**Kick-off: servo motor for handling axes**

A plant operator runs several hundred handling axes and repairs them in its own workshop. It needs a brushless AC servo motor with a resolver and its own pinion. We plan on 500 a year.

**Duty.** 3 N m at standstill, 2.2 N m at 3000 rpm (0.69 kW), and 12 N m peak for up to 5% of the time. The lasting load at the pinion is 270 N sideways and 90 N along the shaft, either way. The motor must creep without noticeable detents. The axes are horizontal and need no holding with the power off.

**Machine side, measured from the shaft axis and mounting face**
- The mating gear has straight teeth, module 1, 20 degrees. The pinion needs 36 teeth, lying 24 to 44 mm ahead of the face.
- A centred pocket, 49 wide, 47 high and 16 deep, locates the motor and sets the mesh.
- Two M6 screws enter through the pocket's upper wall, 32 apart and 9 ahead of the face.
- Four M4 screws enter from the front at (±37.5, +22.5) and (±35.5, −38.5).
- Free room: 95 wide, 50 below and 90 above the axis, 55 ahead and 270 behind. Plugs may reach further back.

**Electrical side.** The 480 V amplifier gives 9 A at most, excites a two-pole resolver with 7 V at 10 kHz, and has a 24 V input for a thermal contact. The existing cables end in M23 plugs, six-pole for power and twelve-pole for signals. Insulation is class F.

**Surroundings and upkeep.** There is gear oil ahead of the motor, and dust and splashes around it: IP64 with plugs on. One fitter lifts it out, so 6 kg at most. Bearings should last 15,000 hours. Pinion and resolver must be replaceable with ordinary workshop tools.

**Money and means.** Works cost is to stay under 450 euros, with 50,000 euros for all tooling. We are a machining and winding shop without a foundry, and one fitter assembles each motor.

## Design

**1. Loads at the pinion**

The pitch radius is 18 mm, so 12 N m gives 12 / 0.018 = 667 N along the teeth. With a pressure angle of 20 degrees the shaft feels 667 / cos 20° = 710 N. That short load, not the lasting 270 N, sizes the shaft.

The pinion drives the gear directly. A smaller motor with a 3:1 reducer would have to turn at 9000 rpm to give 3000 at the pinion, and would add a gearbox to maintain.

**2. A square body, because a round one is too wide**

The stator is 74 mm across and the end shields locate in 78 mm bores. Their M5 screws must lie outside that bore, 44 mm from the axis. A round body with 3 mm of metal outside them would measure 2 × (44 + 2.5 + 3) = 99 mm, over the 95 allowed. An 85 mm square puts the screws in its corners.

The housing is aluminium 6063-T6, which keeps the mass down and leads heat away. An extrusion die costs little, while a casting tool would eat into the 50,000 euros. The thick-walled rear shield is extruded too.

**3. Torque without detents**

The rotor has six poles of NdFeB magnets, 3 mm thick, and the stator has 18 slots. Straight slots would give 18 detents a turn, so the stack is skewed by one slot, 20 degrees.

I take the gap field as a sine wave with a crest of 0.95 T. A pole then carries 0.64 × 0.95 T × 21.5 mm × 105 mm = 1.4 mWb. Nine coils of 67 turns, three in series per phase, give about 101 V per 1000 rpm and 1.67 N m/A:
- standstill: 3 / 1.67 = 1.8 A
- peak: 12 / 1.67 = 7.2 A
- 3000 rpm: about 305 V, within a 480 V supply

The teeth are 3.6 mm wide and carry about 1.9 T at the crest. That is close to saturation, so the peak current needs a margin. It sets the length of the stack: 85 mm would take 8.9 A of the amplifier's 9 A, while 105 mm leaves 1.8 A.

A motor needs 210 stator and 210 rotor sheets, or 105,000 of each a year. Laser-cut at even 0.50 euro, the stator sheets alone would cost 105 euros a motor. The cost aim therefore decides for stamping dies, and most of the tooling money goes there.

The stack is shrunk into the housing with 0.09 mm. Warming from 20 to 100 °C takes away 74 × 80 × 11 millionths = 0.065 mm of that, so two grooves of retaining compound bond it as well.

A glass bandage over the magnets brings the rotor to 40 mm, leaving a gap of 0.5 mm in the 41 mm bore.

**4. Holding the mesh**

The pocket sets the mesh, so the locating block, flange and front bearing seat are one piece of aluminium 6061-T6. A bolted-on block would add a joint between bearing and gear. Without a foundry, and at 500 a year, billet is milled and turned.

The front shield's screws stand 56 apart across and 68 upright. Turned the other way, their 9.5 mm counterbores would cut into the upper M4 holes.

**5. Shaft and bearings**

The front bearing, a 6204, is held both ways by shoulders and circlips. The rear one, a 6201, floats. Their middles are 172.5 mm apart, and the tooth load acts 46 mm ahead of the front one.

- **Front bearing load:** 270 × 218.5 / 172.5 = 342 N lasting, and 899 N at peak torque. Thrust and preload can add 90 + 112 = 202 N lengthwise, so the lasting equivalent load is 0.56 × 342 + 1.95 × 202 = 585 N. With 5% peaks the mean is about 610 N. A catalogue rating of 12.7 kN then gives over 40,000 hours at 3000 rpm, so grease sets the life.
- **Shaft stress:** bending is highest in the 16.5 mm relief ahead of the front journal, where 710 N × 35.5 mm gives 57 MPa. In the 13.5 mm relief behind the pinion, 50 MPa of bending and 25 MPa of torsion combine to 66 MPa. Even a notch factor of 3 makes that 198 MPa, under the 290 MPa or so that C45 bears in rotating bending.
- **Thrust:** two nested wave washers are pressed 1.6 mm at 70 N/mm, which makes 112 N. I estimate 97 N when warm, only just above the 90 N toward the rear that works to unload the front bearing.

**6. A pinion that comes off**

The pinion is case-hardened 16MnCr5 on a 14 mm seat, with a 5 × 5 × 20 key, an end washer and an M5 screw. At peak the key's flank bears 12,000 / 7 / (1.7 × 15) = 67 MPa. At the tooth roots, 667 / 20 × 2.5 × 1.7 = 142 MPa is under half of what the case-hardened steel bears lastingly. A narrower hub leaves 8 mm between teeth and block for a puller's claws.

**7. Plugs and resolver at the rear**

Straight receptacles on top would send their plugs upward, and only 47.5 mm is free above the body. Two angled M23 receptacles point rearward instead. They sit on the rear shield, clear of the stator.

The rear shield's screws lie crosswise, 68 by 56, because upright ones would run into the receptacles' M3 holes.

The hollow-shaft resolver is held by three clamps and turns 60 degrees either way. That covers a whole pole pair, so a replacement can always be set to zero. Each lead has a slack loop round the resolver.

Three bimetal switches in series open at 145 °C. Each lies where two phases cross on the rear end winding, so every phase warms two of them. A single switch would feel only two phases, and the third could overheat at standstill.

**8. Keeping oil and dust out**

A 17 × 30 × 7 FKM lip seal faces the gear oil. O-rings seal both shield spigots and both receptacle flanges. The cover squeezes a 2 mm gasket to 1.6 mm and seats on metal, which also earths it.

**Making**
- Housing: extruded, sawn, turned, tapped, painted.
- Rear shield: extruded, sawn, turned from both sides, drilled, painted. Fits and earthing faces stay bare, on housing and cover too.
- Front shield: milled and turned from billet.
- Rear cover: laser-cut aluminium 5052-H32, countersunk, painted.
- Gasket: cut on a steel-rule die.
- Laminations: stamped from M400-50A, 0.5 mm.
- Shaft: turned, knurled, keywayed, hardened under the seal, ground between centres that stay in its ends.
- Pinion: turned, broached, hobbed, case-hardened, bore ground.
- Balance plates, resolver spacer, end washer: turned from bar.
- Labels: laser-cut film.
- Bought: bearings, seals, circlips, magnets, wire and insulation, resolver, receptacles, screws.

**Assembly**
1. Stack the stator sheets on a skewed mandrel and weld three seams. Insert liners, coils, wedges and separators, add the switches, lace and impregnate.
2. Heat the housing and drop the stator in from the rear against its shoulder.
3. Press plates and rotor sheets onto the shaft, the sheets in four packs. Glue the magnets, wind and cure the bandage, balance, and press on the rear bearing.
4. Fit the front bearing, its bore circlip and the O-ring to the front shield, then the rotor, the shaft circlip and the seal.
5. Hold the shaft between centres and slide the housing over it on guides, as the magnets pull sideways with an estimated 430 N.
6. Choose the preload shim and fit the rear shield.
7. Fit spacer, shim and resolver. Set it to zero and clamp it.
8. Fit earth lug and receptacles, click in the contacts, close hoods and cover.
9. Fit key, pinion, washer, screw and labels, then dust caps and transport net.

For service, the pinion comes off from the front, and the resolver is reached by removing the cover.

**Check against the brief**
- 3 N m at standstill, 2.2 N m at 3000 rpm: to be tested. With an estimated 6.6 ohms per hot phase, standstill makes 3 × 1.8² × 6.6 = 64 W of copper heat, with no fan.
- 12 N m within 9 A: to be tested. 7.2 A leaves 1.8 A for saturation. Held for 5% of the time, it also makes 0.05 × 3 × 7.2² × 6.6 = 51 W on average, so the rest of the cycle must stay well below 3 N m. With 2.2 N m for the rest, 0.95 × 3 × 1.32² × 6.6 = 33 W more makes 84 W, where an 85 mm stack would make 113 W. At 3000 rpm, 1.5 kg of stator sheets at an estimated 22 W/kg add 33 W. That makes 117 W, against 64 W at standstill, so the winding's temperature has to be worked out before release and this cycle tried at full speed. If it runs too hot, only 8 mm and 0.3 kg are left for more stack, so it would need a fan, which isn't in the model.
- 270 N sideways: met on the figures in section 5. 90 N thrust: to be tested, as the warm preload exceeds it by only an estimated 7 N.
- Bearings, 15,000 hours: to be tested. Grease is estimated at 20,000, to be recalculated for the bearings' temperature in the hot cycle.
- Creeping without detents: to be tested.
- Room: met. 85 of 95 wide, 43.5 of 50 below, 80 of 90 above, 48 of 55 ahead, 262 of 270 behind, with dust caps on.
- Gear and screws: met. Module 1, 36 teeth, 24 to 44 ahead; M6 32 apart and 9 ahead; M4 at the four places given. Plugs, resolver and thermal contact: the ratings agree, but the operator must tell us the pin order of its cables. Pocket: the nominal sizes agree, the fit is to be tested. As no play is drawn, the pocket's tolerances are needed first.
- 6 kg: not shown yet. The pieces as drawn add up to 5.7 kg, without varnish and paint, so the first motor must be weighed.
- Class F: to be tested. The wire is class F, but the polyester wedges and lacing need proof at 155 °C. Plain polyester film is good for only 130 °C, so without that proof both must become aramid. IP64: to be tested.
- Pinion replaceable: met, with one screw and a puller in the 8 mm gap. Resolver: to be tested, as its rotor must be drawn off the tolerance ring and its contacts released from their insert.
- Works cost: not costed. Extrusions, the laser-cut cover, stamped sheets and standard bearings serve it. Quotes must be held against the 450 euros, and against the 50,000 for tooling, before release. One fitter a motor: to be tried.

**Trade-offs**
- The 105 mm stack takes 40 more sheets of each kind than an 85 mm one, and almost a quarter more magnet.
- Replacing the front bearing means drawing the rotor, which needs the guiding fixture.
- At standstill one phase may heat faster than its switches can follow, as 9 A is five times the standstill current. The amplifier's current limit must cover it, and a stall test must set how long the amplifier may give 9 A.
- With no brake, the shaft coasts when power fails. A moving axis could then strike someone, so a relay in the cabinet must short the motor's phases through resistors when power fails. Their size and the stopping distance have to be worked out.

The relay is still missing: it isn't designed, and the model that follows doesn't have it. No axis may run without it.

design.py (build123d, millimetres) builds the pieces and their assembly, and ends with product, the parts list, where each made piece names the folder of its shop programs. Its other words: bodies: what moves as one, the first standing still; joins: how the copies of a body hold; joints: a tree, each at 0 in the pose drawn; loose: taken away before the rest moves; cables: drawn only; order: each copy with the way it comes from, and how far; show: about six seconds of the product at work; stands: false if it is held, hung or bolted down; mounted: what a wall, door or bench holds; part_of: the larger machine; in_place: wound, tied or threaded where it sits; carries: the load of its use; yearly: how many are made in a year; spec: the ratings, loads, sizes and flows of such a product; drives: what moves each axis; tools: tool points with their payload; tolerances: datums, sizes and fits that matter, by piece. Part 1 of 2:

FILE: design.py
"""Brushless AC servo motor, 3 N m at standstill, 3000 rpm, with resolver, mounting block and pinion."""
import math

from build123d import *

# Round pieces are built along z, which points to the rear, with y up. A name that ends in _AT is a distance behind the flange's face.

# Body
BODY = 85  # across the flats
CORNER_D = 105  # over the corners, at the rear
WAIST_D = 99  # the corners are turned down to this
WAIST_END_AT = 153
RUNOUT_R = 40
HOUSING_END_AT = 194
SHIELD_END_AT = 227
COVER_T = 4
LEAD_IN = 0.5
EDGE = 0.4  # broken edges and the mouths of holes

# Flange and mounting block
FLANGE_H = 87
FLANGE_T = 10.5
TOP_CLIP_W, TOP_CLIP_H = 10, 14
FOOT_CLIP = 4
SCREW_SPAN_SHORT, SCREW_SPAN_LONG = 56, 68  # shield screws: upright in front; those at the rear lie crosswise
COUNTERBORE_D = 9.5
FRONT_COUNTERBORE = 6
FLANGE_HOLES = [(side * x, y) for x, y in ((37.5, 22.5), (35.5, -38.5)) for side in (-1, 1)]  # M4
BLOCK_W, BLOCK_H, BLOCK_L = 49, 47, 16
BLOCK_CLIP, BLOCK_EDGE = 4, 1
BLOCK_FACE_D, BLOCK_BEVEL = 56, 30  # a turned bevel takes the front corners off
BLOCK_HOLE_SPAN, BLOCK_HOLE_AT = 32, -9
BLOCK_COUNTERBORE = 4  # an M6 thread lies below it
AXIS_HEIGHT = FLANGE_H / 2

# Threads: pitch, tap drill, and clearance hole to ISO 273 medium
PITCH = {3: 0.5, 4: 0.7, 5: 0.8, 6: 1}
TAP_DRILL = {3: 2.5, 4: 3.3, 5: 4.2, 6: 5}
CLEARANCE = {3: 3.4, 4: 4.5, 5: 5.5}
DRILL_POINT = 118
HOUSING_THREAD, HOUSING_DRILL = 13.5, 16  # depths
BLOCK_THREAD, BLOCK_DRILL = 12.5, 14.2
COVER_THREAD, COVER_DRILL = 9, 11
SMALL_THREAD, SMALL_DRILL = 6, 7  # M3
SHAFT_THREAD, SHAFT_DRILL = 13, 16

# Spigots and their O-rings
SPIGOT_D = 78
SPIGOT_L = 7
SPIGOT_PLAY = 0.01  # g6 in H7
O_RING_BORE, O_RING_CORD = 74, 2
O_GROOVE_D, O_GROOVE_W, O_GROOVE_FROM = 74.9, 2.65, 2
O_RING_LEAD, O_RING_LEAD_L = 0.6, 1.5

# Stator: 18 slots, skewed by one slot
STATOR_D, STATOR_BORE = 74, 41
SHRINK = 0.09  # the aluminium housing loses 0.06 of it at 100 C, so the stack is bonded too
SHEET = 0.5
SHEETS = 210
STACK_L = SHEETS * SHEET
STACK_AT = 52
STACK_END_AT = STACK_AT + STACK_L
SHOULDER_D, SHOULDER_L = 72, 5
SEAT_LEAD_L, SEAT_RELIEF_W = 6, 1.5
BOND_D, BOND_W, BOND_FROM = 74.3, 6, (20, 79)  # grooves for retaining compound, from the front of the stack
SLOTS = 18
SLOT_PITCH = 360 / SLOTS
SKEW = SLOT_PITCH / STACK_L  # degrees a millimetre
TOOTH_W = 3.6
SLOT_MOUTH = 2
SLOT_LIP_R, SLOT_TOP_R, SLOT_FLOOR_R = 21.3, 22.2, 32.2
SLOT_CORNER = 1.5
WELDS, WELD_GROOVE_D, WELD_GROOVE = 3, 4, 1  # the pack is welded along grooves behind three teeth; the beads stay under the rim
INDEX_D = 2  # a notch in the rim marks the first coil, for stacking, winding and the way of the leads
LINER_T, LINER_CUFF = 0.25, 3.5
WEDGE_T, WEDGE_R, WEDGE_LAP = 0.35, 21.95, 4  # a U under the tooth tips, whose legs lap the liner
VARNISH = 0.04

# Winding: nine coils of 67 turns, three in series a phase, in star
COILS = SLOTS // 2
COIL_SPAN = 3 * SLOT_PITCH
COIL_PITCH = 360 / COILS
COIL_STRAIGHT, COIL_NECK = LINER_CUFF, 5.5
NECK_W, NECK_SHIFT = 4, 0.3  # each neck leans away from the neighbouring phase
NECK_SPREAD = 7.5  # degrees from the slot over which the turns fan out
END_TURN_W, END_TURN_H, END_TURN_CORNER = 4.7, 10, 1.5
END_TURN_INNER_R, END_TURN_OUTER_R = 24.6, 32.1  # each end turn spirals outward over its neighbour
END_TURN_OVER = 5  # degrees past the slot, at the outer end
END_TURN_FROM = COIL_STRAIGHT + COIL_NECK
WINDING_END_AT = STACK_END_AT + END_TURN_FROM + END_TURN_H
END_TWIST = SKEW * (STACK_L / 2 + COIL_STRAIGHT)
CROSSING = (COIL_PITCH + COIL_SPAN) / 2  # degrees along an end turn to the middle of its lap over the next
SEPARATOR_T, SEPARATOR_ROOM, SEPARATOR_FOLD = 0.25, 0.3, 4  # paper between two phases, its edges folded over the bundles
SEPARATOR_OVER = 4  # degrees past the bundles' ends
LACING_W, LACING_T = 2, 0.4
SWITCH_D, SWITCH_H = 8, 3.5
SWITCH_COILS = 3, 5, 7  # a switch lies where each of these coils, counted from 0, crosses the next, and so each phase warms two switches
SLEEVE_T, SLEEVE_L = 0.3, 20  # the switch's second insulation, which reaches 6 past it at both ends
SLEEVE_H = SWITCH_H + VARNISH + 2 * SLEEVE_T
POWER_LEAD_D, SIGNAL_LEAD_D, LINK_D = 1.6, 0.9, 0.9  # 0.75 and 0.14 mm2, and sleeved winding wire
SWITCH_LEAD_D = 1.5  # 0.14 mm2, insulated twice over its whole length

# Rotor: six poles of three magnets
POLES, MAGNET_ROWS = 6, 3
HUB_D, HUB_BORE = 33.4, 20
KNURL_GRIP = 0.08  # the seat is drawn plain; its knurl stands 0.15 higher and cuts into sheets and plates
RIB_W, RIB_H = 2, 0.8
HUB_HOLE_R, HUB_HOLE_D = 13.2, 3
MAGNET_T, MAGNET_L = 3, 34.5
GLUE = 0.05
MAGNET_D = HUB_D + 2 * MAGNET_T
ROTOR_D = 40
PLATE_D, PLATE_T = MAGNET_D - 2 * GLUE, 4

# Bearings (bore, outside, width, inner ring's rim, outer ring's rim) and what holds them
BEARING_6204 = (20, 47, 14, 28.6, 40)
BEARING_6201 = (12, 32, 10, 18.4, 26.2)
BEARING_EDGE = 0.3
FRONT_BEARING_AT = 5
FRONT_BEARING_END_AT = FRONT_BEARING_AT + BEARING_6204[2]
FRONT_SEAT_D = BEARING_6204[1] - 0.02  # K7
FRONT_BOSS_D, FRONT_BOSS_END_AT = 57, 25
FRONT_RELIEF_D, FRONT_RELIEF_L = 41, 2
NOSE_BORE = 28.5
CLIP_ROOM_D, CLIP_ROOM_AT = 33, -3  # the shaft circlip is opened here
REAR_BEARING_AT = 179.5
REAR_BEARING_END_AT = REAR_BEARING_AT + BEARING_6201[2]
REAR_BOSS_D, REAR_BOSS_AT = 40, 178.5
REAR_BORE = 24
SHAFT_CLIP_T, SHAFT_CLIP_LUG, SHAFT_CLIP_B, SHAFT_CLIP_HOLE, SHAFT_CLIP_WIDE, SHAFT_CLIP_GAP = 1.2, 4, 2.6, 2, 4, 3.6  # DIN 471 20 x 1.2
SHAFT_GROOVE_D, SHAFT_GROOVE_W = 19, 1.3
BORE_CLIP_T, BORE_CLIP_LUG, BORE_CLIP_B, BORE_CLIP_HOLE, BORE_CLIP_GAP = 1.75, 6.4, 4.4, 2.5, 7.3  # DIN 472 47 x 1.75
BORE_GROOVE_D, BORE_GROOVE_W = 49.5, 1.85
WAVE_OD, WAVE_ID, WAVE_T, WAVE_H = 31.6, 26.4, 0.4, 1.8  # 3 high when free, and drawn 0.2 into the ring and the shim that they press on
WAVES, WAVE_ROOM = 2, 1.8  # nested, 70 N a millimetre: 112 N, and 97 N at the least when warm, against a rated thrust of 90 N
SHIM_T = 0.5  # the shims of preload and resolver are each chosen by measure, in steps of 0.1
SEAL_BORE, SEAL_D, SEAL_W = 17, 30, 7  # DIN 3760 A, its lip toward the gear's oil
SEAL_SEAT = 7.5

# Shaft
SHAFT_NOSE_AT, SHAFT_TAIL_AT = -43, 212
SHAFT_END_D = 14
PINION_AT = -17
JOURNAL_AT = 1.5
COLLAR_D = 26
REAR_COLLAR_D = 17
STUB_D, STUB_AT = 10, REAR_BEARING_END_AT - LEAD_IN
SLIP = 0.04
RESOLVER_PLAY = 0.02  # on the stub and in the seat
JOURNAL_GRIP, SHAFT_END_GRIP, KEY_GRIP = 0.01, 0.012, 0.02  # k5, k6 and P9
RELIEF_W, RELIEF_DEPTH = 1.3, 0.25
NOSE_CENTRE_D, TAIL_CENTRE_D, CENTRE_ANGLE = 7, 4, 60
KEY_W, KEY_L, KEY_CHAMFER = 5, 20, 0.3  # DIN 6885 A 5 x 5
KEY_IN_SHAFT, KEY_IN_HUB = 3, 2.3
KEY_AT = -30
KEY_FLANK = 0.008  # plus or minus on each flank of both keyways, from the keyway's own middle: the band of P9, gauged across the width

# Pinion
MODULE, TEETH, PRESSURE_ANGLE = 1, 36, 20
BACKLASH = 0.06
PINION_D = MODULE * (TEETH + 2)
PINION_W, PINION_HUB_L = 20, 7  # 8 lies between teeth and block, for a puller's claws
PINION_HUB_D, PINION_HUB_R = 24, 1
PINION_L = PINION_W + PINION_HUB_L
END_WASHER_D, END_WASHER_T = 26, 4

# Resolver, size 15, and the room behind the rear bearing
ROOM_D, ROOM_AT = 66, 197
RESOLVER_SEAT_D, RESOLVER_SEAT = 37, 2.8
RESOLVER_AT = ROOM_AT - RESOLVER_SEAT
RESOLVER_L, RESOLVER_FLANGE, RESOLVER_D, RESOLVER_BORE, RESOLVER_ROTOR_D = 16, 3, 33, 20.6, 20
CLAMP_R = 23
CLAMP_PLACES = [(CLAMP_R * math.cos(math.radians(a)), CLAMP_R * math.sin(math.radians(a))) for a in (90, 210, 330)]
CLAMP_WASHER = (4.3, 12, 1)  # ISO 7093 M4
RING_GROOVE_D, RING_W, RING_T, RING_RIBS = 8.5, 10, 0.2, 12
RING_GROOVE_W, RING_GRIP = 10.2, 0.06
RING_AT = RESOLVER_AT + (RESOLVER_L - RING_W) / 2
SPACER_D, SPACER_BORE = 16, 10.2
SPACER_L = RESOLVER_AT - SHIM_T - REAR_BEARING_END_AT
LEAD_HOLE_D, LEAD_HOLE_Y = 10, 20
WEB_AT = HOUSING_END_AT - SPIGOT_L
GROMMET_BORE, GROMMET_COLLAR_D, GROMMET_BEAD_D, GROMMET_LIP = 7.6, 12, 11.2, 1
LOOP_INNER_R, LOOP_OUTER_R, LOOP_AT = 20, 31, 204  # the leads' slack lies round the resolver's case
EARTH_PLACE, EARTH_HEADING = (27, -2), 100
EARTH_WASHER = (4.3, 9, 0.8)  # ISO 7089 M4
LOCK_WASHER, LOCK_WASHER_SPLIT = (4.1, 7.6, 0.9), 0.4  # DIN 127 B M4, pressed flat
LUG_HOLE, LUG_W, LUG_T, LUG_L, LUG_TUBE, LUG_BORE, LUG_BARREL = 4.3, 8, 0.8, 16, 3.2, 1.6, 5  # DIN 46234 4-1
REAR_COUNTERBORE = 27
COVER_SCREW_SPAN_X, COVER_SCREW_SPAN_Y = 72, 36
GASKET_BORE, GASKET_D, COVER_GASKET_T = 67, 74.4, 2  # tight in its seat, so that it stays there when the cover is off
GASKET_SEAT_D, GASKET_SEAT = 74, 1.6  # the cover seats on metal and squeezes its gasket by a fifth

# Angled receptacles, coupling thread M23 x 1; built upright, the barrel along +y
RECEPTACLE_SPAN, RECEPTACLE_AT = 34, 210
RECEPTACLE_FLANGE, RECEPTACLE_FLANGE_T, RECEPTACLE_CORNER, RECEPTACLE_HOLES = 28, 3, 3, 22.6
PORT_D = 16
PORT_RING_BORE, PORT_RING_CORD, PORT_GROOVE_W, PORT_GROOVE_H = 19, 1.5, 2.1, 1.15  # an O-ring in the flange, which seats on bare metal
SWIVEL_D, SWIVEL_H, SWIVEL_SPIGOT_D, SWIVEL_SPIGOT_L = 25, 7, 20, 5
ELBOW_D, ELBOW_H, ELBOW_L, ELBOW_ROUND = 26, 23.5, 27, 6
ELBOW_BORE = 18
HOOD_T, WINDOW_L = 1.5, 15  # the hood closes a window in the elbow's corner, through which the leads are laid
SADDLE_W, SADDLE_L, SADDLE_FROM = 21, 19, 9
BARREL_D, BARREL_L = 24.5, 5
COUPLING_D, COUPLING_L, COUPLING_BORE = 23, 18, 20
MOUTH = ELBOW_L + BARREL_L + COUPLING_L
INSERT_FROM, INSERT_L = 24, 14
CHAMBERS_D, CHAMBERS_L = 17.6, 9  # the insert's back, in which each crimp lies 6 deep
CODING_W, CODING_H, CODING_L, CODING_PLAY = 2, 1, 24, 0.1  # the rib that clocks insert and plug
POWER_PIN_D, SIGNAL_PIN_D, PIN_L, PIN_TAIL, PIN_SUNK = 2, 1, 9, 3, 4
EARTH_PIN_LEAD = 2  # it makes first and breaks last
EARTH_SPRING_T, EARTH_SPRING_W, EARTH_SPRING_L, EARTH_SPRING_R = 0.4, 2.4, 7, 1.3  # joins the earth pin to the shell
EARTH_SPRING_FROM, EARTH_SPRING_GRIP = 2, 0.2
POWER_PIN_R = 5.5  # earth, U, V, W and two empty cavities
POWER_PINS = [(POWER_PIN_R * math.cos(math.radians(a)), POWER_PIN_R * math.sin(math.radians(a))) for a in (0, -60, 180, 60, 120, -120)]
SIGNAL_PINS = [(r * math.cos(math.radians(a)), r * math.sin(math.radians(a))) for r, turns in ((6.3, range(-90, 270, 40)), (2.4, (-90, 30, 150))) for a in turns]
CAP_D, CAP_L, CAP_END, CAP_NECK_D, CAP_NECK_L = 28, 19, 2, 26, 7
CAP_TAB_W, CAP_TAB_OUT, CAP_TAB_T = 5, 1.5, 1.5

# Labels, left blank
LABEL_T = 0.25
NAMEPLATE_W, NAMEPLATE_L, NAMEPLATE_AT = 23, 81, 115
STRIP_W, STRIP_L, STRIP_AT = 45, 8, 53
WARNING_SIDE, WARNING_AT = 36, 23.5
LABEL_CORNER, WARNING_CORNER = 1, 1.5

# Transport net: (inner radius, distance along it) at each round of knots
NET_T, NET_STRAND, NET_MESHES = 1.2, 1.3, 11
NET_ROUNDS = [(21.5, 0), (20, -5), (19, -10.5), (19, -16), (19, -21.5), (19, -27), (17, -32), (12.5, -35.5), (6.5, -37.5)]


def polar(radius, angle):
    return radius * math.cos(math.radians(angle)), radius * math.sin(math.radians(angle))


def corners(across, high):
    return [(i * across / 2, j * high / 2) for i, j in ((1, 1), (-1, 1), (-1, -1), (1, -1))]


FRONT_SCREWS = corners(SCREW_SPAN_SHORT, SCREW_SPAN_LONG)
REAR_SCREWS = corners(SCREW_SPAN_LONG, SCREW_SPAN_SHORT)
COVER_SCREWS = corners(COVER_SCREW_SPAN_X, COVER_SCREW_SPAN_Y)
RECEPTACLE_SCREWS = corners(RECEPTACLE_HOLES, RECEPTACLE_HOLES)
POWER_X, SIGNAL_X = RECEPTACLE_SPAN / 2, -RECEPTACLE_SPAN / 2
LEAD_HOLES = [(POWER_X, LEAD_HOLE_Y), (SIGNAL_X, LEAD_HOLE_Y)]
INDEX_PLACE = polar(STATOR_D / 2, CROSSING)
WELD_PLACES = [polar((STATOR_D + WELD_GROOVE_D) / 2 - WELD_GROOVE, SLOT_PITCH * 1.5 + k * 360 / WELDS) for k in range(WELDS)]
HOUSING_L = HOUSING_END_AT - FLANGE_T
SHIELD_L = SHIELD_END_AT - HOUSING_END_AT
ON_FLOOR = (Align.CENTER, Align.CENTER, Align.MIN)
HANGING = (Align.CENTER, Align.CENTER, Align.MAX)


def half_section(points):
    """The outline of a round piece, from (radius, z) points."""
    with BuildSketch(Plane.XZ) as section:
        Polygon(*points, align=None)
    return section.sketch


def tapped_hole(size, thread, drill, mouth=0.0):
    """A blind tapped hole from z = 0 downward: its thread, the drilled end and the drill's point."""
    core = TAP_DRILL[size] / 2
    start = [(size / 2 + mouth, 0), (size / 2, -mouth)] if mouth else [(size / 2, 0)]
    with BuildPart(mode=Mode.PRIVATE) as hole:
        revolve(half_section([(0, 0), *start, (size / 2, -thread), (core, -thread), (core, -drill), (0, -drill - core / math.tan(math.radians(DRILL_POINT / 2)))]), Axis.Z)
    return hole.part


def body_outline():
    with BuildSketch() as outline:
        Rectangle(BODY, BODY)
        Circle(CORNER_D / 2, mode=Mode.INTERSECT)
    return outline.sketch


def flange_outline():
    x, y = BODY / 2, FLANGE_H / 2
    right = [(x - FOOT_CLIP, -y), (x, FOOT_CLIP - y), (x, y - TOP_CLIP_H), (x - TOP_CLIP_W, y)]
    return right + [(-u, v) for u, v in reversed(right)]


def block_outline():
    x, y = BLOCK_W / 2, BLOCK_H / 2
    right = [(x - BLOCK_CLIP, -y), (x, BLOCK_CLIP - y), (x, y - BLOCK_CLIP), (x - BLOCK_CLIP, y)]
    return right + [(-u, v) for u, v in reversed(right)]


def spigot_section(shoulder, way):
    """A shield's spigot with its O-ring groove, from the shoulder to the end face."""
    r, floor = (SPIGOT_D - SPIGOT_PLAY) / 2, O_GROOVE_D / 2
    steps = [(r, 0), (r, O_GROOVE_FROM), (floor, O_GROOVE_FROM), (floor, O_GROOVE_FROM + O_GROOVE_W), (r, O_GROOVE_FROM + O_GROOVE_W), (r, SPIGOT_L - LEAD_IN), (r - LEAD_IN, SPIGOT_L)]
    return [(radius, shoulder + way * z) for radius, z in steps]


def housing_bore():
    """(radius, z) along the housing's bore, from the front."""
    wide, seat, front, rear = SPIGOT_D / 2, STATOR_D / 2, STACK_AT - FLANGE_T, STACK_END_AT - FLANGE_T
    return [(wide + O_RING_LEAD, 0), (wide, O_RING_LEAD_L), (wide, front - SHOULDER_L), (SHOULDER_D / 2, front - SHOULDER_L), (SHOULDER_D / 2, front),
            (seat, front), (seat, rear), (wide, rear + SEAT_LEAD_L), (wide, HOUSING_L - O_RING_LEAD_L), (wide + O_RING_LEAD, HOUSING_L)]


def runout(rise):
    """How far the waist's run-out has come when it has risen by so much."""
    return math.sqrt(RUNOUT_R**2 - (RUNOUT_R - rise) ** 2)


def make_housing():
    waist, end, rise = WAIST_D / 2, WAIST_END_AT - FLANGE_T, CORNER_D - WAIST_D
    with BuildPart() as housing:
        extrude(body_outline(), amount=HOUSING_L)
        with BuildSketch(Plane.XZ):
            with BuildLine():
                Polyline((waist + rise, end + runout(rise)), (waist + rise, 0), (waist, 0), (waist, end))
                TangentArc((waist, end), (waist + rise, end + runout(rise)), tangent=(0, 1))
            make_face()
        revolve(axis=Axis.Z, mode=Mode.SUBTRACT)
        revolve(half_section([(0, 0), *housing_bore(), (0, HOUSING_L)]), Axis.Z, mode=Mode.SUBTRACT)
        with Locations((0, 0, STACK_AT - FLANGE_T)):
            Cylinder(STATOR_D / 2 + RELIEF_DEPTH, SEAT_RELIEF_W, align=ON_FLOOR, mode=Mode.SUBTRACT)
        with Locations(*[(0, 0, STACK_AT - FLANGE_T + start) for start in BOND_FROM]):
            Cylinder(BOND_D / 2, BOND_W, align=ON_FLOOR, mode=Mode.SUBTRACT)
        hole = tapped_hole(5, HOUSING_THREAD, HOUSING_DRILL)
        with Locations(*[Location((x, y, 0), (180, 0, 0)) for x, y in FRONT_SCREWS], *[Location((x, y, HOUSING_L)) for x, y in REAR_SCREWS]):
            add(hole, mode=Mode.SUBTRACT)
    return housing.part


def front_shield_bore():
    """(radius, z) along the front shield's bore, from the block's face."""
    seal, nose, seat, groove = SEAL_D / 2, NOSE_BORE / 2, FRONT_SEAT_D / 2, BORE_GROOVE_D / 2
    relief, clip = FRONT_BEARING_AT - FRONT_RELIEF_L, FRONT_BEARING_END_AT + BORE_GROOVE_W
    return [(seal + EDGE, -BLOCK_L), (seal, 1 - BLOCK_L), (seal, SEAL_SEAT - BLOCK_L), (nose, SEAL_SEAT - BLOCK_L), (nose, CLIP_ROOM_AT),
            (CLIP_ROOM_D / 2, CLIP_ROOM_AT), (CLIP_ROOM_D / 2, relief), (FRONT_RELIEF_D / 2, relief),
            (FRONT_RELIEF_D / 2, FRONT_BEARING_AT), (seat, FRONT_BEARING_AT), (seat, FRONT_BEARING_END_AT), (groove, FRONT_BEARING_END_AT), (groove, clip), (seat, clip),
            (seat, FRONT_BOSS_END_AT - LEAD_IN), (seat + LEAD_IN, FRONT_BOSS_END_AT)]


def make_front_shield():
    boss, reach = FRONT_BOSS_D / 2, BLOCK_FACE_D / 4
    with BuildPart() as shield:
        with BuildSketch():
            Polygon(*block_outline(), align=None)
        extrude(amount=-BLOCK_L)
        chamfer(shield.edges().group_by(Axis.Z)[0], BLOCK_EDGE)
        revolve(half_section([(BLOCK_FACE_D / 2, -BLOCK_L), (BLOCK_FACE_D / 2 + reach, -BLOCK_L), (BLOCK_FACE_D / 2 + reach, reach * math.tan(math.radians(BLOCK_BEVEL)) - BLOCK_L)]), Axis.Z, mode=Mode.SUBTRACT)
        with BuildSketch():
            Polygon(*flange_outline(), align=None)
        extrude(amount=FLANGE_T)
        chamfer(shield.faces().filter_by(Plane.XY).filter_by_position(Axis.Z, -0.1, 0.1)[0].outer_wire().edges(), EDGE)
        revolve(half_section([(0, FLANGE_T), *spigot_section(FLANGE_T, 1), (boss, FLANGE_T + SPIGOT_L), (boss, FRONT_BOSS_END_AT - LEAD_IN), (boss - LEAD_IN, FRONT_BOSS_END_AT), (0, FRONT_BOSS_END_AT)]), Axis.Z)
        revolve(half_section([(0, -BLOCK_L), *front_shield_bore(), (0, FRONT_BOSS_END_AT)]), Axis.Z, mode=Mode.SUBTRACT)
        with Locations(*[Location((x, y, 0), (180, 0, 0)) for x, y in FRONT_SCREWS]):
            CounterBoreHole(CLEARANCE[5] / 2, COUNTERBORE_D / 2, FRONT_COUNTERBORE, FLANGE_T)
            CounterSinkHole(COUNTERBORE_D / 2, COUNTERBORE_D / 2 + EDGE, FRONT_COUNTERBORE, 90)
        with Locations(*[Location((x, y, 0), (180, 0, 0)) for x, y in FLANGE_HOLES]):
            CounterSinkHole(2, 2 + 2 * EDGE, FLANGE_T, 90)
        hole = tapped_hole(6, BLOCK_THREAD, BLOCK_DRILL)
        with Locations(*[Location((side * BLOCK_HOLE_SPAN / 2, BLOCK_H / 2, BLOCK_HOLE_AT), (-90, 0, 0)) for side in (-1, 1)]):
            add(hole, mode=Mode.SUBTRACT)
            Cylinder(COUNTERBORE_D / 2, BLOCK_COUNTERBORE, align=HANGING, mode=Mode.SUBTRACT)
            Cone(COUNTERBORE_D / 2, COUNTERBORE_D / 2 + EDGE, EDGE, align=HANGING, mode=Mode.SUBTRACT)
    return shield.part


def rear_shield_bore():
    """(radius, z) along the rear shield's bore, from the bearing's boss; z = 0 is the face that meets the housing."""
    seat, floor = BEARING_6201[1] / 2, REAR_BEARING_END_AT + WAVE_ROOM + SHIM_T
    steps = [(seat + LEAD_IN, REAR_BOSS_AT), (seat, REAR_BOSS_AT + LEAD_IN), (seat, floor), (REAR_BORE / 2, floor), (REAR_BORE / 2, RESOLVER_AT), (RESOLVER_SEAT_D / 2, RESOLVER_AT),
             (RESOLVER_SEAT_D / 2, ROOM_AT - EDGE), (RESOLVER_SEAT_D / 2 + EDGE, ROOM_AT), (ROOM_D / 2, ROOM_AT), (ROOM_D / 2, SHIELD_END_AT - GASKET_SEAT),
             (GASKET_SEAT_D / 2, SHIELD_END_AT - GASKET_SEAT), (GASKET_SEAT_D / 2, SHIELD_END_AT - EDGE), (GASKET_SEAT_D / 2 + EDGE, SHIELD_END_AT)]
    return [(r, at - HOUSING_END_AT) for r, at in steps]


def make_rear_shield():
    boss, front, floor, port = REAR_BOSS_D / 2, REAR_BOSS_AT - HOUSING_END_AT, ROOM_AT - HOUSING_END_AT, RECEPTACLE_AT - HOUSING_END_AT
    small, cover = tapped_hole(3, SMALL_THREAD, SMALL_DRILL), tapped_hole(4, COVER_THREAD, COVER_DRILL)
    with BuildPart() as shield:
        extrude(body_outline(), amount=SHIELD_L)
        revolve(half_section([(0, 0), *spigot_section(0, -1), (boss, -SPIGOT_L), (boss, front + LEAD_IN), (boss - LEAD_IN, front), (0, front)]), Axis.Z)
        revolve(half_section([(0, front), *rear_shield_bore(), (0, SHIELD_L)]), Axis.Z, mode=Mode.SUBTRACT)
        with Locations(*[(x, y, SHIELD_L) for x, y in REAR_SCREWS]):
            CounterBoreHole(CLEARANCE[5] / 2, COUNTERBORE_D / 2, REAR_COUNTERBORE, SHIELD_L)
        with Locations(*[(x, y, SHIELD_L) for x, y in COVER_SCREWS]):
            add(cover, mode=Mode.SUBTRACT)
        with Locations(*[(x, y, floor) for x, y in LEAD_HOLES]):
            Hole(LEAD_HOLE_D / 2, floor + SPIGOT_L)
        with Locations(*[(x, y, floor) for x, y in (*CLAMP_PLACES, EARTH_PLACE)]):
            Hole(2, floor + SPIGOT_L)
        with Locations(*[Location((x, BODY / 2, port), (-90, 0, 0)) for x in (POWER_X, SIGNAL_X)]):
            Cylinder(PORT_D / 2, BODY / 2 - LEAD_HOLE_Y, align=HANGING, mode=Mode.SUBTRACT)
            with Locations(*RECEPTACLE_SCREWS):
                add(small, mode=Mode.SUBTRACT)
    return shield.part


def make_rear_cover():
    with BuildPart() as cover:
        extrude(body_outline(), amount=COVER_T)
        with Locations(*[(x, y, COVER_T) for x, y in COVER_SCREWS]):
            CounterSinkHole(CLEARANCE[4] / 2, countersunk_head(4) / 2, COVER_T, 90)
    return cover.part


def make_cover_gasket():
    return ring(GASKET_BORE, GASKET_D, COVER_GASKET_T)


def slot_half_width(radius, inset=0.0):
    """Half the width of a slot between two teeth with parallel sides."""
    lean = math.radians(SLOT_PITCH / 2)
    return radius * math.tan(lean) - (TOOTH_W / 2 + inset) / math.cos(lean)


def slot_outline():
    """A stator slot along +x, open to the bore: (x, y, corner radius)."""
    side = [(STATOR_BORE / 2 - 1, SLOT_MOUTH / 2, 0), (SLOT_LIP_R, SLOT_MOUTH / 2, 0), (SLOT_TOP_R, slot_half_width(SLOT_TOP_R), 0), (SLOT_FLOOR_R, slot_half_width(SLOT_FLOOR_R), SLOT_CORNER)]
    return [(x, -y, r) for x, y, r in side] + side[::-1]


def slot_room(inset, top):
    """The slot's section from the radius top outward, less a skin."""
    floor = SLOT_FLOOR_R - inset
    with BuildSketch(mode=Mode.PRIVATE) as room:
        Polygon((top, -slot_half_width(top, inset)), (floor, -slot_half_width(floor, inset)), (floor, slot_half_width(floor, inset)), (top, slot_half_width(top, inset)), align=None)
        fillet(room.vertices().group_by(Axis.X)[-1], SLOT_CORNER - inset)
    return room.sketch


def skewed(section, past):
    """A section carried along a skewed slot, and so far past each end of the stack. z = 0 is the middle of the stack."""
    half = STACK_L / 2 + past
    start = section.faces()[0].moved(Location((0, 0, -half), (0, 0, -SKEW * half)))
    return Solid.extrude_linear_with_rotation(start, (0, 0, -half), (0, 0, 2 * half), 2 * SKEW * half)


def make_stator_lamination():
    with BuildSketch() as slot:
        Polygon(*[(x, y) for x, y, _ in slot_outline()], align=None)
        fillet(slot.vertices().group_by(Axis.X)[-1], SLOT_CORNER)
    with BuildPart() as lamination:
        with BuildSketch():
            Circle((STATOR_D + SHRINK) / 2)
            Circle(STATOR_BORE / 2, mode=Mode.SUBTRACT)
            with PolarLocations(0, SLOTS):
                add(slot.sketch, mode=Mode.SUBTRACT)
            with Locations(*WELD_PLACES):
                Circle(WELD_GROOVE_D / 2, mode=Mode.SUBTRACT)
            with Locations(INDEX_PLACE):
                Circle(INDEX_D / 2, mode=Mode.SUBTRACT)
        extrude(amount=SHEET)
    return lamination.part


def make_slot_liner():
    with BuildSketch() as section:
        add(slot_room(VARNISH / 2, SLOT_TOP_R + VARNISH))
        add(slot_room(VARNISH / 2 + LINER_T, SLOT_LIP_R), mode=Mode.SUBTRACT)
    with BuildPart() as liner:
        add(skewed(section.sketch, LINER_CUFF))
    return liner.part


def make_slot_wedge():
    inset = VARNISH + LINER_T
    with BuildSketch() as section:
        add(slot_room(inset, WEDGE_R))
        add(slot_room(inset + WEDGE_T, WEDGE_R + WEDGE_T), mode=Mode.SUBTRACT)
        with Locations((SLOT_TOP_R + WEDGE_LAP, 0)):
            Rectangle(SLOT_FLOOR_R, SLOT_FLOOR_R, align=(Align.MIN, Align.CENTER), mode=Mode.SUBTRACT)
    with BuildPart() as wedge:
        add(skewed(section.sketch, LINER_CUFF))
    return wedge.part


def end_turn_radius(angle):
    return END_TURN_INNER_R + (END_TURN_OUTER_R - END_TURN_INNER_R) * angle / COIL_SPAN


def spiral_band(inner, outer, start, end):
    """A band along an end turn's spiral, between two distances from its middle and two angles."""
    angles = [start + (end - start) * k / 10 for k in range(11)]
    with BuildSketch(mode=Mode.PRIVATE) as band:
        with BuildLine():
            near, far = [Spline([polar(end_turn_radius(a) + side, a) for a in angles]) for side in (inner, outer)]
            Line(near @ 0, far @ 0)
            Line(near @ 1, far @ 1)
        make_face()
    return band.sketch


def coil_core():
    """The bundle as it leaves the wedge."""
    return slot_room(1.5 * VARNISH + LINER_T + WEDGE_T, WEDGE_R + WEDGE_T + VARNISH / 2)


def coil_side():
    """The bundle in the slot, where it also fills the liner behind the wedge's legs."""
    with BuildSketch(mode=Mode.PRIVATE) as side:
        add(coil_core())
        add(slot_room(VARNISH + LINER_T, SLOT_TOP_R + WEDGE_LAP + VARNISH / 2))
    return side.sketch


def end_turn():
    """The bundle from one slot over to the third next, rising from z = 0."""
    with BuildPart(mode=Mode.PRIVATE) as turn:
        with BuildSketch(Plane.XY.offset(COIL_NECK)):
            add(spiral_band(-END_TURN_W / 2, END_TURN_W / 2, -NECK_SPREAD, COIL_SPAN + END_TURN_OVER))
        extrude(amount=END_TURN_H)
        fillet(turn.edges().group_by(Axis.Z)[-1].sort_by(SortBy.LENGTH)[:2], END_TURN_H / 2)
        for angle, shift, past in ((0, -NECK_SHIFT, NECK_SPREAD), (COIL_SPAN, NECK_SHIFT, END_TURN_OVER)):
            with BuildSketch(Plane.XY.offset(COIL_NECK), mode=Mode.PRIVATE) as top:
                rim = [(1, past), (-1, past), (-1, -NECK_SPREAD), (1, -NECK_SPREAD)]
                Polygon(*[polar(end_turn_radius(angle + aside) + shift + side * NECK_W / 2, aside) for side, aside in rim], align=None)
                fillet(top.vertices().sort_by(Axis.X)[-2:], END_TURN_CORNER / 2)
            loft([coil_core().faces()[0].rotate(Axis.Z, angle), top.sketch.faces()[0].rotate(Axis.Z, angle)], ruled=True)
    return turn.part


def make_coil():
    side, turn, half = skewed(coil_side(), COIL_STRAIGHT), end_turn(), STACK_L / 2 + COIL_STRAIGHT
    with BuildPart() as coil:
        add([side, side.rotate(Axis.Z, COIL_SPAN), turn.moved(Location((0, 0, half), (0, 0, END_TWIST))), turn.mirror(Plane.XY).moved(Location((0, 0, -half), (0, 0, -END_TWIST)))])
    return coil.part


def make_rear_separator():
    """Stands between two end turns, whose middle height is z = 0. It is folded over the inner one's crown, and under each where the other's neck passes."""
    inner, outer = [-(END_TURN_W + SEPARATOR_ROOM + side * SEPARATOR_T) / 2 for side in (1, -1)]
    start, end = COIL_PITCH - NECK_SPREAD - SEPARATOR_OVER, COIL_SPAN + END_TURN_OVER + SEPARATOR_OVER
    high = (END_TURN_H + SEPARATOR_ROOM + SEPARATOR_T) / 2
    with BuildPart() as paper:
        extrude(spiral_band(inner, outer, start, end), amount=high, both=True)
        for z, band in ((high - SEPARATOR_T, (outer - SEPARATOR_FOLD, outer - SEPARATOR_T / 2, start, end)),
                        (-high, (inner + SEPARATOR_T / 2, inner + SEPARATOR_FOLD, start + SEPARATOR_OVER / 2, CROSSING)), (-high, (outer - SEPARATOR_FOLD, outer - SEPARATOR_T / 2, CROSSING, end))):
            with BuildSketch(Plane.XY.offset(z)):
                add(spiral_band(*band))
            extrude(amount=SEPARATOR_T, dir=(0, 0, 1))
    return paper.part


def make_front_separator():
    with BuildPart() as paper:
        add(make_rear_separator())
        mirror(about=Plane.XY, mode=Mode.REPLACE)
    return paper.part


def make_lacing(rise=0.0):
    """A loop round two end turns and their separator, and round what stands so high on them."""
    inner = end_turn_radius(CROSSING - COIL_PITCH) - END_TURN_W / 2 - LACING_T
    outer = end_turn_radius(CROSSING) + END_TURN_W / 2 + LACING_T / 2
    high = END_TURN_H + 2 * SEPARATOR_ROOM + rise
    with BuildPart() as loop:
        with BuildSketch(Plane.XZ):
            with Locations(((inner + outer) / 2, rise / 2)):
                RectangleRounded(outer - inner + 2 * LACING_T, high + 2 * LACING_T, LACING_T)
                Rectangle(outer - inner, high, mode=Mode.SUBTRACT)
        extrude(amount=LACING_W / 2, both=True)
    return loop.part


def make_switch_sleeve():
    with BuildPart() as sleeve:
        with BuildSketch(Plane.XZ):
            RectangleRounded(SWITCH_D + VARNISH + 2 * SLEEVE_T, SLEEVE_H, SLEEVE_T)
            Rectangle(SWITCH_D + VARNISH, SWITCH_H + VARNISH, mode=Mode.SUBTRACT)
        extrude(amount=SLEEVE_L / 2, both=True)
    return sleeve.part


def make_thermal_switch():
    with BuildPart() as switch:
        Cylinder(SWITCH_D / 2, SWITCH_H, align=ON_FLOOR)
        fillet(switch.edges().sort_by(Axis.Z)[-1], LEAD_IN)
    return switch.part


def shaft_steps():
    """(diameter, from, to) of the shaft's steps, from the nose."""
    seat = STACK_AT - PLATE_T, STACK_END_AT + PLATE_T
    return [(SHAFT_END_D + SHAFT_END_GRIP, SHAFT_NOSE_AT, PINION_AT), (SEAL_BORE, PINION_AT, JOURNAL_AT), (BEARING_6204[0] + JOURNAL_GRIP, JOURNAL_AT, FRONT_BEARING_END_AT), (COLLAR_D, FRONT_BEARING_END_AT, seat[0]),
            (HUB_BORE + KNURL_GRIP, *seat), (REAR_COLLAR_D, seat[1], REAR_BEARING_AT), (BEARING_6201[0] + JOURNAL_GRIP, REAR_BEARING_AT, STUB_AT), (STUB_D - RESOLVER_PLAY, STUB_AT, SHAFT_TAIL_AT)]


def shaft_grooves():
    """(diameter, from, width): reliefs at the ground shoulders, and the grooves of circlip and tolerance ring."""
    return [(SHAFT_END_D - 2 * RELIEF_DEPTH, PINION_AT - RELIEF_W, RELIEF_W), (SEAL_BORE - 2 * RELIEF_DEPTH, JOURNAL_AT - RELIEF_W, RELIEF_W), (SHAFT_GROOVE_D, FRONT_BEARING_AT - SHAFT_GROOVE_W, SHAFT_GROOVE_W),
            (BEARING_6204[0] - 2 * RELIEF_DEPTH, FRONT_BEARING_END_AT - RELIEF_W, RELIEF_W), (BEARING_6201[0] - 2 * RELIEF_DEPTH, REAR_BEARING_AT, RELIEF_W), (STUB_D - 2 * RELIEF_DEPTH, STUB_AT, RELIEF_W),
            (RING_GROOVE_D, RING_AT - (RING_GROOVE_W - RING_W) / 2, RING_GROOVE_W)]


def shaft_outline():
    """(radius, z) along the shaft; each step that stands free has a lead-in."""
    steps, points = shaft_steps(), []
    for k, (d, start, end) in enumerate(steps):
        before, after = steps[k - 1][0] if k else 0, steps[k + 1][0] if k + 1 < len(steps) else 0
        points += [(d / 2 - LEAD_IN, start), (d / 2, start + LEAD_IN)] if before < d else [(d / 2, start)]
        points += [(d / 2, end - LEAD_IN), (d / 2 - LEAD_IN, end)] if after < d else [(d / 2, end)]
    return points


def centre_depth(diameter):
    return diameter / 2 / math.tan(math.radians(CENTRE_ANGLE / 2))


def make_shaft():
    with BuildPart() as shaft:
        revolve(half_section([(0, SHAFT_NOSE_AT), *shaft_outline(), (TAIL_CENTRE_D / 2, SHAFT_TAIL_AT), (0, SHAFT_TAIL_AT - centre_depth(TAIL_CENTRE_D))]), Axis.Z)
        for d, start, width in shaft_grooves():
            revolve(half_section([(d / 2, start), (COLLAR_D, start), (COLLAR_D, start + width), (d / 2, start + width)]), Axis.Z, mode=Mode.SUBTRACT)
        hole = tapped_hole(5, SHAFT_THREAD, SHAFT_DRILL)
        with Locations(Location((0, 0, SHAFT_NOSE_AT), (180, 0, 0))):
            add(hole, mode=Mode.SUBTRACT)
            Cone(0, NOSE_CENTRE_D / 2, centre_depth(NOSE_CENTRE_D), align=HANGING, mode=Mode.SUBTRACT)
        with BuildSketch(Plane((0, SHAFT_END_D / 2 - KEY_IN_SHAFT, KEY_AT), x_dir=(0, 0, 1), z_dir=(0, 1, 0))):
            SlotOverall(KEY_L, KEY_W - KEY_GRIP)
        extrude(amount=KEY_W, mode=Mode.SUBTRACT)
    return shaft.part


def make_rotor_lamination():
    with BuildPart() as lamination:
        with BuildSketch():
            Circle(HUB_D / 2)
            with PolarLocations(HUB_D / 2, POLES):
                RectangleRounded(2 * RIB_H, RIB_W, SHEET / 2)  # ribs that place the magnets
            Circle(HUB_BORE / 2, mode=Mode.SUBTRACT)
            with PolarLocations(HUB_HOLE_R, POLES, 180 / POLES):
                Circle(HUB_HOLE_D / 2, mode=Mode.SUBTRACT)  # for the stacking pins, under the middle of each pole
        extrude(amount=SHEET)
    return lamination.part


def make_magnet():
    with BuildPart() as magnet:
        with BuildSketch():
            Polygon((0, 0), polar(MAGNET_D, 0), polar(MAGNET_D, 360 / POLES), align=None)
            Circle(MAGNET_D / 2, mode=Mode.INTERSECT)
            Circle(HUB_D / 2 + GLUE, mode=Mode.SUBTRACT)
            with PolarLocations(HUB_D / 2, POLES):
                Rectangle(HUB_D / 2, RIB_W + 2 * GLUE, mode=Mode.SUBTRACT)
        extrude(amount=MAGNET_L / 2, both=True)
    return magnet.part


def ring(bore, outside, length, broken=0.0):
    with BuildPart() as piece:
        with BuildSketch():
            Circle(outside / 2)
            Circle(bore / 2, mode=Mode.SUBTRACT)
        extrude(amount=length)
        if broken:
            chamfer(piece.edges().filter_by(GeomType.CIRCLE), broken)
    return piece.part


def make_bandage():
    return ring(MAGNET_D, ROTOR_D, STACK_L + 2 * (PLATE_T - LEAD_IN))


def make_balance_plate():
    return ring(HUB_BORE, PLATE_D, PLATE_T, LEAD_IN)


def make_resolver_spacer():
    return ring(SPACER_BORE, SPACER_D, SPACER_L, EDGE)


def tooth_flank():
    """(radius, half the tooth's angle) from the root to the tip of an involute tooth."""
    pitch, alpha = MODULE * TEETH / 2, math.radians(PRESSURE_ANGLE)
    base, involute = pitch * math.cos(alpha), lambda a: math.tan(a) - a
    half = (math.pi * MODULE / 2 - BACKLASH) / (2 * pitch) + involute(alpha)
    return [(r, math.degrees(half - involute(math.acos(min(base / r, 1))))) for r in (pitch - 1.25 * MODULE, pitch - 0.6 * MODULE, pitch, pitch + MODULE)]


def make_pinion():
    flank, tip, bore, hub = tooth_flank(), PINION_D / 2, SHAFT_END_D / 2, PINION_HUB_D / 2
    with BuildSketch() as teeth:
        with BuildLine():
            for k in range(TEETH):
                middle = k * 360 / TEETH
                rising, falling = [polar(r, middle - a) for r, a in flank], [polar(r, middle + a) for r, a in flank]
                Spline(rising)
                RadiusArc(rising[-1], falling[-1], -tip)
                Spline(falling)
                RadiusArc(falling[0], polar(flank[0][0], middle + 360 / TEETH - flank[0][1]), -flank[0][0])
        make_face()
    with BuildPart() as pinion:
        extrude(teeth.sketch, amount=PINION_W)
        revolve(half_section([(0, PINION_W), (hub, PINION_W), (hub, PINION_L - EDGE), (hub - EDGE, PINION_L), (0, PINION_L)]), Axis.Z)
        fillet(pinion.edges().filter_by(GeomType.CIRCLE).filter_by(lambda edge: abs(edge.radius - hub) < 0.01).sort_by(Axis.Z)[0], PINION_HUB_R)
        revolve(half_section([(0, 0), (bore + EDGE, 0), (bore, EDGE), (bore, PINION_L - EDGE), (bore + EDGE, PINION_L), (0, PINION_L)]), Axis.Z, mode=Mode.SUBTRACT)
        Box(bore + KEY_IN_HUB, KEY_W - KEY_GRIP, PINION_L, align=(Align.MIN, Align.CENTER, Align.MIN), mode=Mode.SUBTRACT)
    return pinion.part


def countersunk_head(size):
    return 2.24 * size  # ISO 10642


def make_end_washer():
    with BuildPart() as washer:
        Cylinder(END_WASHER_D / 2, END_WASHER_T, align=ON_FLOOR)
        chamfer(washer.edges().sort_by(Axis.Z)[-1], LEAD_IN)
        with Locations((0, 0, END_WASHER_T)):
            CounterSinkHole(CLEARANCE[5] / 2, countersunk_head(5) / 2, END_WASHER_T, 90)
    return washer.part


def label(outline):
    """A film from (x, y, corner radius) points."""
    with BuildPart() as film:
        with BuildSketch() as flat:
            Polygon(*[(x, y) for x, y, _ in outline], align=None)
            fillet(flat.vertices(), outline[0][2])
        extrude(amount=LABEL_T)
    return film.part


NAMEPLATE = [(x, y, LABEL_CORNER) for x, y in corners(NAMEPLATE_W, NAMEPLATE_L)]
STRIP = [(x, y, LABEL_CORNER) for x, y in corners(STRIP_W, STRIP_L)]
WARNING = [(*polar(WARNING_SIDE / math.sqrt(3), a), WARNING_CORNER) for a in (90, 210, 330)]


def make_nameplate():
    return label(NAMEPLATE)


def make_label_strip():
    return label(STRIP)


def make_warning_label():
    return label(WARNING)


# Bought parts


def make_inner_ring(bearing):
    bore, _, width, rim, _ = bearing
    return ring(bore, rim, width)


def make_outer_ring(bearing):
    """The outer ring with balls, cage and both shields."""
    _, outside, width, inner, rim = bearing
    r, shield, land, sunk = outside / 2, (inner + SLIP) / 2, rim / 2, BEARING_EDGE
    with BuildPart() as outer:
        revolve(half_section([(shield, sunk), (land, sunk), (land, 0), (r - sunk, 0), (r, sunk), (r, width - sunk), (r - sunk, width), (land, width), (land, width - sunk), (shield, width - sunk)]), Axis.Z)
    return outer.part


def make_shaft_circlip():
    inner, across = SHAFT_GROOVE_D / 2, SHAFT_CLIP_GAP / 2 + SHAFT_CLIP_WIDE / 2
    with BuildPart() as clip:
        with BuildSketch() as flat:
            with Locations((0, 0.2 * SHAFT_CLIP_B)):
                Circle(inner + 0.8 * SHAFT_CLIP_B)
            with Locations((-across, -0.6 * inner), (across, -0.6 * inner)):
                Rectangle(SHAFT_CLIP_WIDE, inner + SHAFT_CLIP_LUG, align=(Align.CENTER, Align.MAX))
            Circle(inner + SHAFT_CLIP_LUG, mode=Mode.INTERSECT)
            Circle(inner, mode=Mode.SUBTRACT)
            Rectangle(SHAFT_CLIP_GAP, inner + 2 * SHAFT_CLIP_LUG, align=(Align.CENTER, Align.MAX), mode=Mode.SUBTRACT)
            fillet(flat.vertices(), 0.15 * SHAFT_CLIP_B)
            down = math.sqrt((inner + SHAFT_CLIP_LUG - SHAFT_CLIP_HOLE) ** 2 - across**2)
            with Locations((-across, -down), (across, -down)):
                Circle(SHAFT_CLIP_HOLE / 2, mode=Mode.SUBTRACT)
        extrude(amount=SHAFT_CLIP_T)
    return clip.part


def make_bore_circlip():
    outer = BORE_GROOVE_D / 2
    reach, across = outer - BORE_CLIP_LUG + BORE_CLIP_HOLE, BORE_CLIP_GAP / 2 + BORE_CLIP_HOLE
    turn = math.asin(across / reach)
    with BuildPart() as clip:
        with BuildSketch() as flat:
            Circle(outer + BORE_CLIP_B)
            with Locations((0, -0.2 * BORE_CLIP_B)):
                Circle(outer - 0.8 * BORE_CLIP_B, mode=Mode.SUBTRACT)
            with Locations(Location((0, 0, 0), (0, 0, math.degrees(turn)))):
                with Locations((-BORE_CLIP_GAP / 4, -outer)):
                    Rectangle(2 * BORE_CLIP_HOLE + BORE_CLIP_GAP / 2, 2 * BORE_CLIP_LUG)
            mirror(about=Plane.YZ)
            Circle(outer, mode=Mode.INTERSECT)
            Rectangle(BORE_CLIP_GAP, 2 * outer, align=(Align.CENTER, Align.MAX), mode=Mode.SUBTRACT)
            fillet(flat.vertices(), 0.2 * BORE_CLIP_B)
            with Locations(*[(side * across, -reach * math.cos(turn)) for side in (-1, 1)]):
                Circle(BORE_CLIP_HOLE / 2, mode=Mode.SUBTRACT)
        extrude(amount=BORE_CLIP_T)
    return clip.part


def make_wave_washer():
    wave = (WAVE_H - WAVE_T) / 2
    rims = [Edge.make_spline([(*polar(d / 2, a), wave + wave * math.cos(math.radians(3 * a))) for a in range(0, 360, 10)], periodic=True) for d in (WAVE_ID, WAVE_OD)]
    with BuildPart() as washer:
        extrude(Face.make_surface_from_curves(*rims), amount=WAVE_T, dir=(0, 0, 1))
    return washer.part


def make_shaft_seal():
    r, h, w = SEAL_BORE / 2, (SEAL_D - SEAL_BORE) / 2, SEAL_W
    case = [(0.93, 0), (1, 0.1), (1, 0.9), (0.93, 1), (0.76, 1), (0.72, 0.95), (0.72, 0.28)]
    lip = [(0.3, 0.28), (0.25, 0.42), (0.3, 0.56), (0.3, 0.76), (0.36, 0.8), (0.36, 0.88), (0.3, 0.95), (0.23, 0.95), (0, 0.72), (0.205, 0.28), (0.22, 0)]
    with BuildPart() as seal:
        with BuildSketch(Plane.XZ):
            Polygon(*[(r + a * h, b * w) for a, b in case], *[(r + a * w, b * w) for a, b in lip], align=None)
            with Locations((r + 0.34 * w, 0.66 * w)):
                Circle(0.07 * w)  # the garter spring
        revolve(axis=Axis.Z)
    return seal.part


def make_o_ring(bore, cord):
    with BuildPart() as o_ring:
        Torus((bore + cord) / 2, cord / 2)
    return o_ring.part


def make_key():
    with BuildPart() as key:
        with BuildSketch():
            SlotOverall(KEY_L, KEY_W)
        extrude(amount=KEY_W)
        chamfer(key.edges().filter_by(Plane.XY), KEY_CHAMFER)
    return key.part

def make_resolver_stator():
    flange, case, bore = (RESOLVER_SEAT_D - RESOLVER_PLAY) / 2, RESOLVER_D / 2, RESOLVER_BORE / 2
    with BuildPart() as stator:
        revolve(half_section([(bore, 0), (flange - EDGE, 0), (flange, EDGE), (flange, RESOLVER_FLANGE), (case, RESOLVER_FLANGE), (case, RESOLVER_L - LEAD_IN), (case - LEAD_IN, RESOLVER_L), (bore, RESOLVER_L)]), Axis.Z)
    return stator.part


def make_resolver_rotor():
    return ring(STUB_D, RESOLVER_ROTOR_D, RESOLVER_L, EDGE)


def make_tolerance_ring():
    band = RING_GROOVE_D / 2 + RING_T
    with BuildPart() as spring:
        with BuildSketch():
            Circle(band)
        extrude(amount=RING_W)
        with BuildSketch(Plane.XY.offset(1)):
            with PolarLocations(band, RING_RIBS):
                Circle((STUB_D + RING_GRIP) / 2 - band)
        extrude(amount=RING_W - 2)
        with BuildSketch():
            Circle((RING_GROOVE_D - RING_GRIP) / 2)
            with PolarLocations(band, 1, 180 / RING_RIBS):
                Rectangle(2, 2 * RING_T)  # the split
        extrude(amount=RING_W, mode=Mode.SUBTRACT)
    return spring.part


def make_earth_lug():
    end = LUG_L - LUG_W / 2
    with BuildPart() as lug:
        with BuildSketch():
            Circle(LUG_W / 2)
            with Locations((LUG_W / 4, 0)):
                Rectangle(LUG_W / 2 + 0.2, LUG_W)
            Circle(LUG_HOLE / 2, mode=Mode.SUBTRACT)
        extrude(amount=LUG_T)
        with BuildSketch(Plane.YZ.offset(LUG_W / 2)):
            with Locations((0, LUG_T / 2)):
                RectangleRounded(LUG_W, LUG_T, 0.2 * LUG_T)
        with BuildSketch(Plane.YZ.offset(end - LUG_BARREL)):
            with Locations((0, LUG_TUBE / 2)):
                RectangleRounded(LUG_TUBE, LUG_TUBE, LUG_TUBE / 2 - 0.02)
        loft()
        with BuildSketch(Plane.YZ.offset(end - LUG_BARREL)):
            with Locations((0, LUG_TUBE / 2)):
                Circle(LUG_TUBE / 2)
                Circle(LUG_BORE / 2, mode=Mode.SUBTRACT)
        extrude(amount=LUG_BARREL)
    return lug.part


def make_lock_washer():
    with BuildPart() as washer:
        add(ring(*LOCK_WASHER))
        Box(LOCK_WASHER[1], LOCK_WASHER_SPLIT, LOCK_WASHER[2], align=(Align.MIN, Align.CENTER, Align.MIN), mode=Mode.SUBTRACT)
    return washer.part


def make_grommet():
    bore, neck, collar, web = GROMMET_BORE / 2, LEAD_HOLE_D / 2, GROMMET_COLLAR_D / 2, ROOM_AT - WEB_AT
    with BuildPart() as grommet:
        revolve(half_section([(bore, -GROMMET_LIP), (neck - EDGE, -GROMMET_LIP), (GROMMET_BEAD_D / 2, 0), (neck, 0), (neck, web), (collar, web), (collar, web + GROMMET_LIP), (bore, web + GROMMET_LIP)]), Axis.Z)
    return grommet.part


def make_receptacle_flange():
    with BuildPart() as flange:
        with BuildSketch():
            RectangleRounded(RECEPTACLE_FLANGE, RECEPTACLE_FLANGE, RECEPTACLE_CORNER)
            with Locations(*RECEPTACLE_SCREWS):
                Circle(CLEARANCE[3] / 2, mode=Mode.SUBTRACT)
        extrude(amount=RECEPTACLE_FLANGE_T)
        Cylinder(SWIVEL_D / 2, SWIVEL_H, align=ON_FLOOR)
        Cylinder(SWIVEL_SPIGOT_D / 2, SWIVEL_H + SWIVEL_SPIGOT_L, align=ON_FLOOR)
        chamfer(flange.edges().sort_by(Axis.Z)[-1], LEAD_IN)
        Hole(PORT_D / 2)
        add(ring(PORT_RING_BORE, PORT_RING_BORE + 2 * PORT_GROOVE_W, PORT_GROOVE_H), mode=Mode.SUBTRACT)
    return flange.part


def mitred_pipe(diameter, start, end):
    """A round bar that rises from z = start and turns square along +y, as far as end."""
    with BuildPart(mode=Mode.PRIVATE) as pipe:
        with BuildLine() as path:
            Polyline((0, 0, start), (0, 0, ELBOW_H), (0, end, ELBOW_H))
        with BuildSketch(Plane.XY.offset(start)):
            Circle(diameter / 2)
        sweep(path=path.wire(), transition=Transition.RIGHT)
    return pipe.part


def barrel_plane(along):
    return Plane((0, along, ELBOW_H), x_dir=(-1, 0, 0), z_dir=(0, 1, 0))


def receptacle_shell():
    """Elbow and hood as one."""
    outside, inside = mitred_pipe(ELBOW_D, SWIVEL_H, ELBOW_L), mitred_pipe(ELBOW_BORE, SWIVEL_H, MOUTH)
    with BuildPart(mode=Mode.PRIVATE) as shell:
        add(outside)
        with BuildSketch(Plane.YZ) as side:  # rounds the mitre's tip
            with Locations((-ELBOW_D / 2 - 0.1, ELBOW_H + ELBOW_D / 2 + 0.1)):
                Rectangle(MOUTH, MOUTH, align=(Align.MIN, Align.MAX))
            fillet(side.vertices().group_by(Axis.Y)[-1].sort_by(Axis.X)[0], ELBOW_ROUND)
        extrude(amount=ELBOW_D, both=True, mode=Mode.INTERSECT)
        with BuildSketch(Plane.XY.offset(SADDLE_FROM)):
            RectangleRounded(SADDLE_W, SADDLE_L, RECEPTACLE_CORNER, align=(Align.CENTER, Align.MIN))
        extrude(amount=ELBOW_H - SADDLE_FROM)
        for d, length in ((BARREL_D, BARREL_L), (COUPLING_D, BARREL_L + COUPLING_L)):
            with BuildSketch(barrel_plane(ELBOW_L)):
                Circle(d / 2)
            extrude(amount=length)
        add(inside, mode=Mode.SUBTRACT)
        with BuildSketch(barrel_plane(INSERT_FROM)):
            Circle(COUPLING_BORE / 2)
        extrude(amount=MOUTH, mode=Mode.SUBTRACT)
        with BuildSketch(barrel_plane(INSERT_FROM)):
            with Locations((0, COUPLING_BORE / 2)):
                Rectangle(CODING_W, 2 * CODING_H)
        extrude(amount=CODING_L)
        Cylinder(SWIVEL_SPIGOT_D / 2, SWIVEL_H + SWIVEL_SPIGOT_L, align=ON_FLOOR, mode=Mode.SUBTRACT)
    return shell.part


def outer_half(low, along):
    """What lies before the riser's axis, from the height low up, and over the barrel's axis, as far as along."""
    with BuildPart(mode=Mode.PRIVATE) as half:
        with BuildSketch(Plane.YZ):
            Polygon((-ELBOW_D, low), (0, low), (0, ELBOW_H), (along, ELBOW_H), (along, ELBOW_H + ELBOW_D), (-ELBOW_D, ELBOW_H + ELBOW_D), align=None)
        extrude(amount=ELBOW_D, both=True)
    return half.part


def hood_room():
    """The hood fills the window, and laps over the elbow at both ends of it."""
    lap, core, window = outer_half(0, ELBOW_L), mitred_pipe(ELBOW_D - 2 * HOOD_T, 0, MOUTH), outer_half(SWIVEL_H + SWIVEL_SPIGOT_L + 1, WINDOW_L)
    with BuildPart(mode=Mode.PRIVATE) as room:
        add(lap)
        add(core, mode=Mode.SUBTRACT)
        add(window)
    return room.part


def make_receptacle_elbow():
    shell, room = receptacle_shell(), hood_room()
    with BuildPart() as elbow:
        add(shell)
        add(room, mode=Mode.SUBTRACT)
    return elbow.part
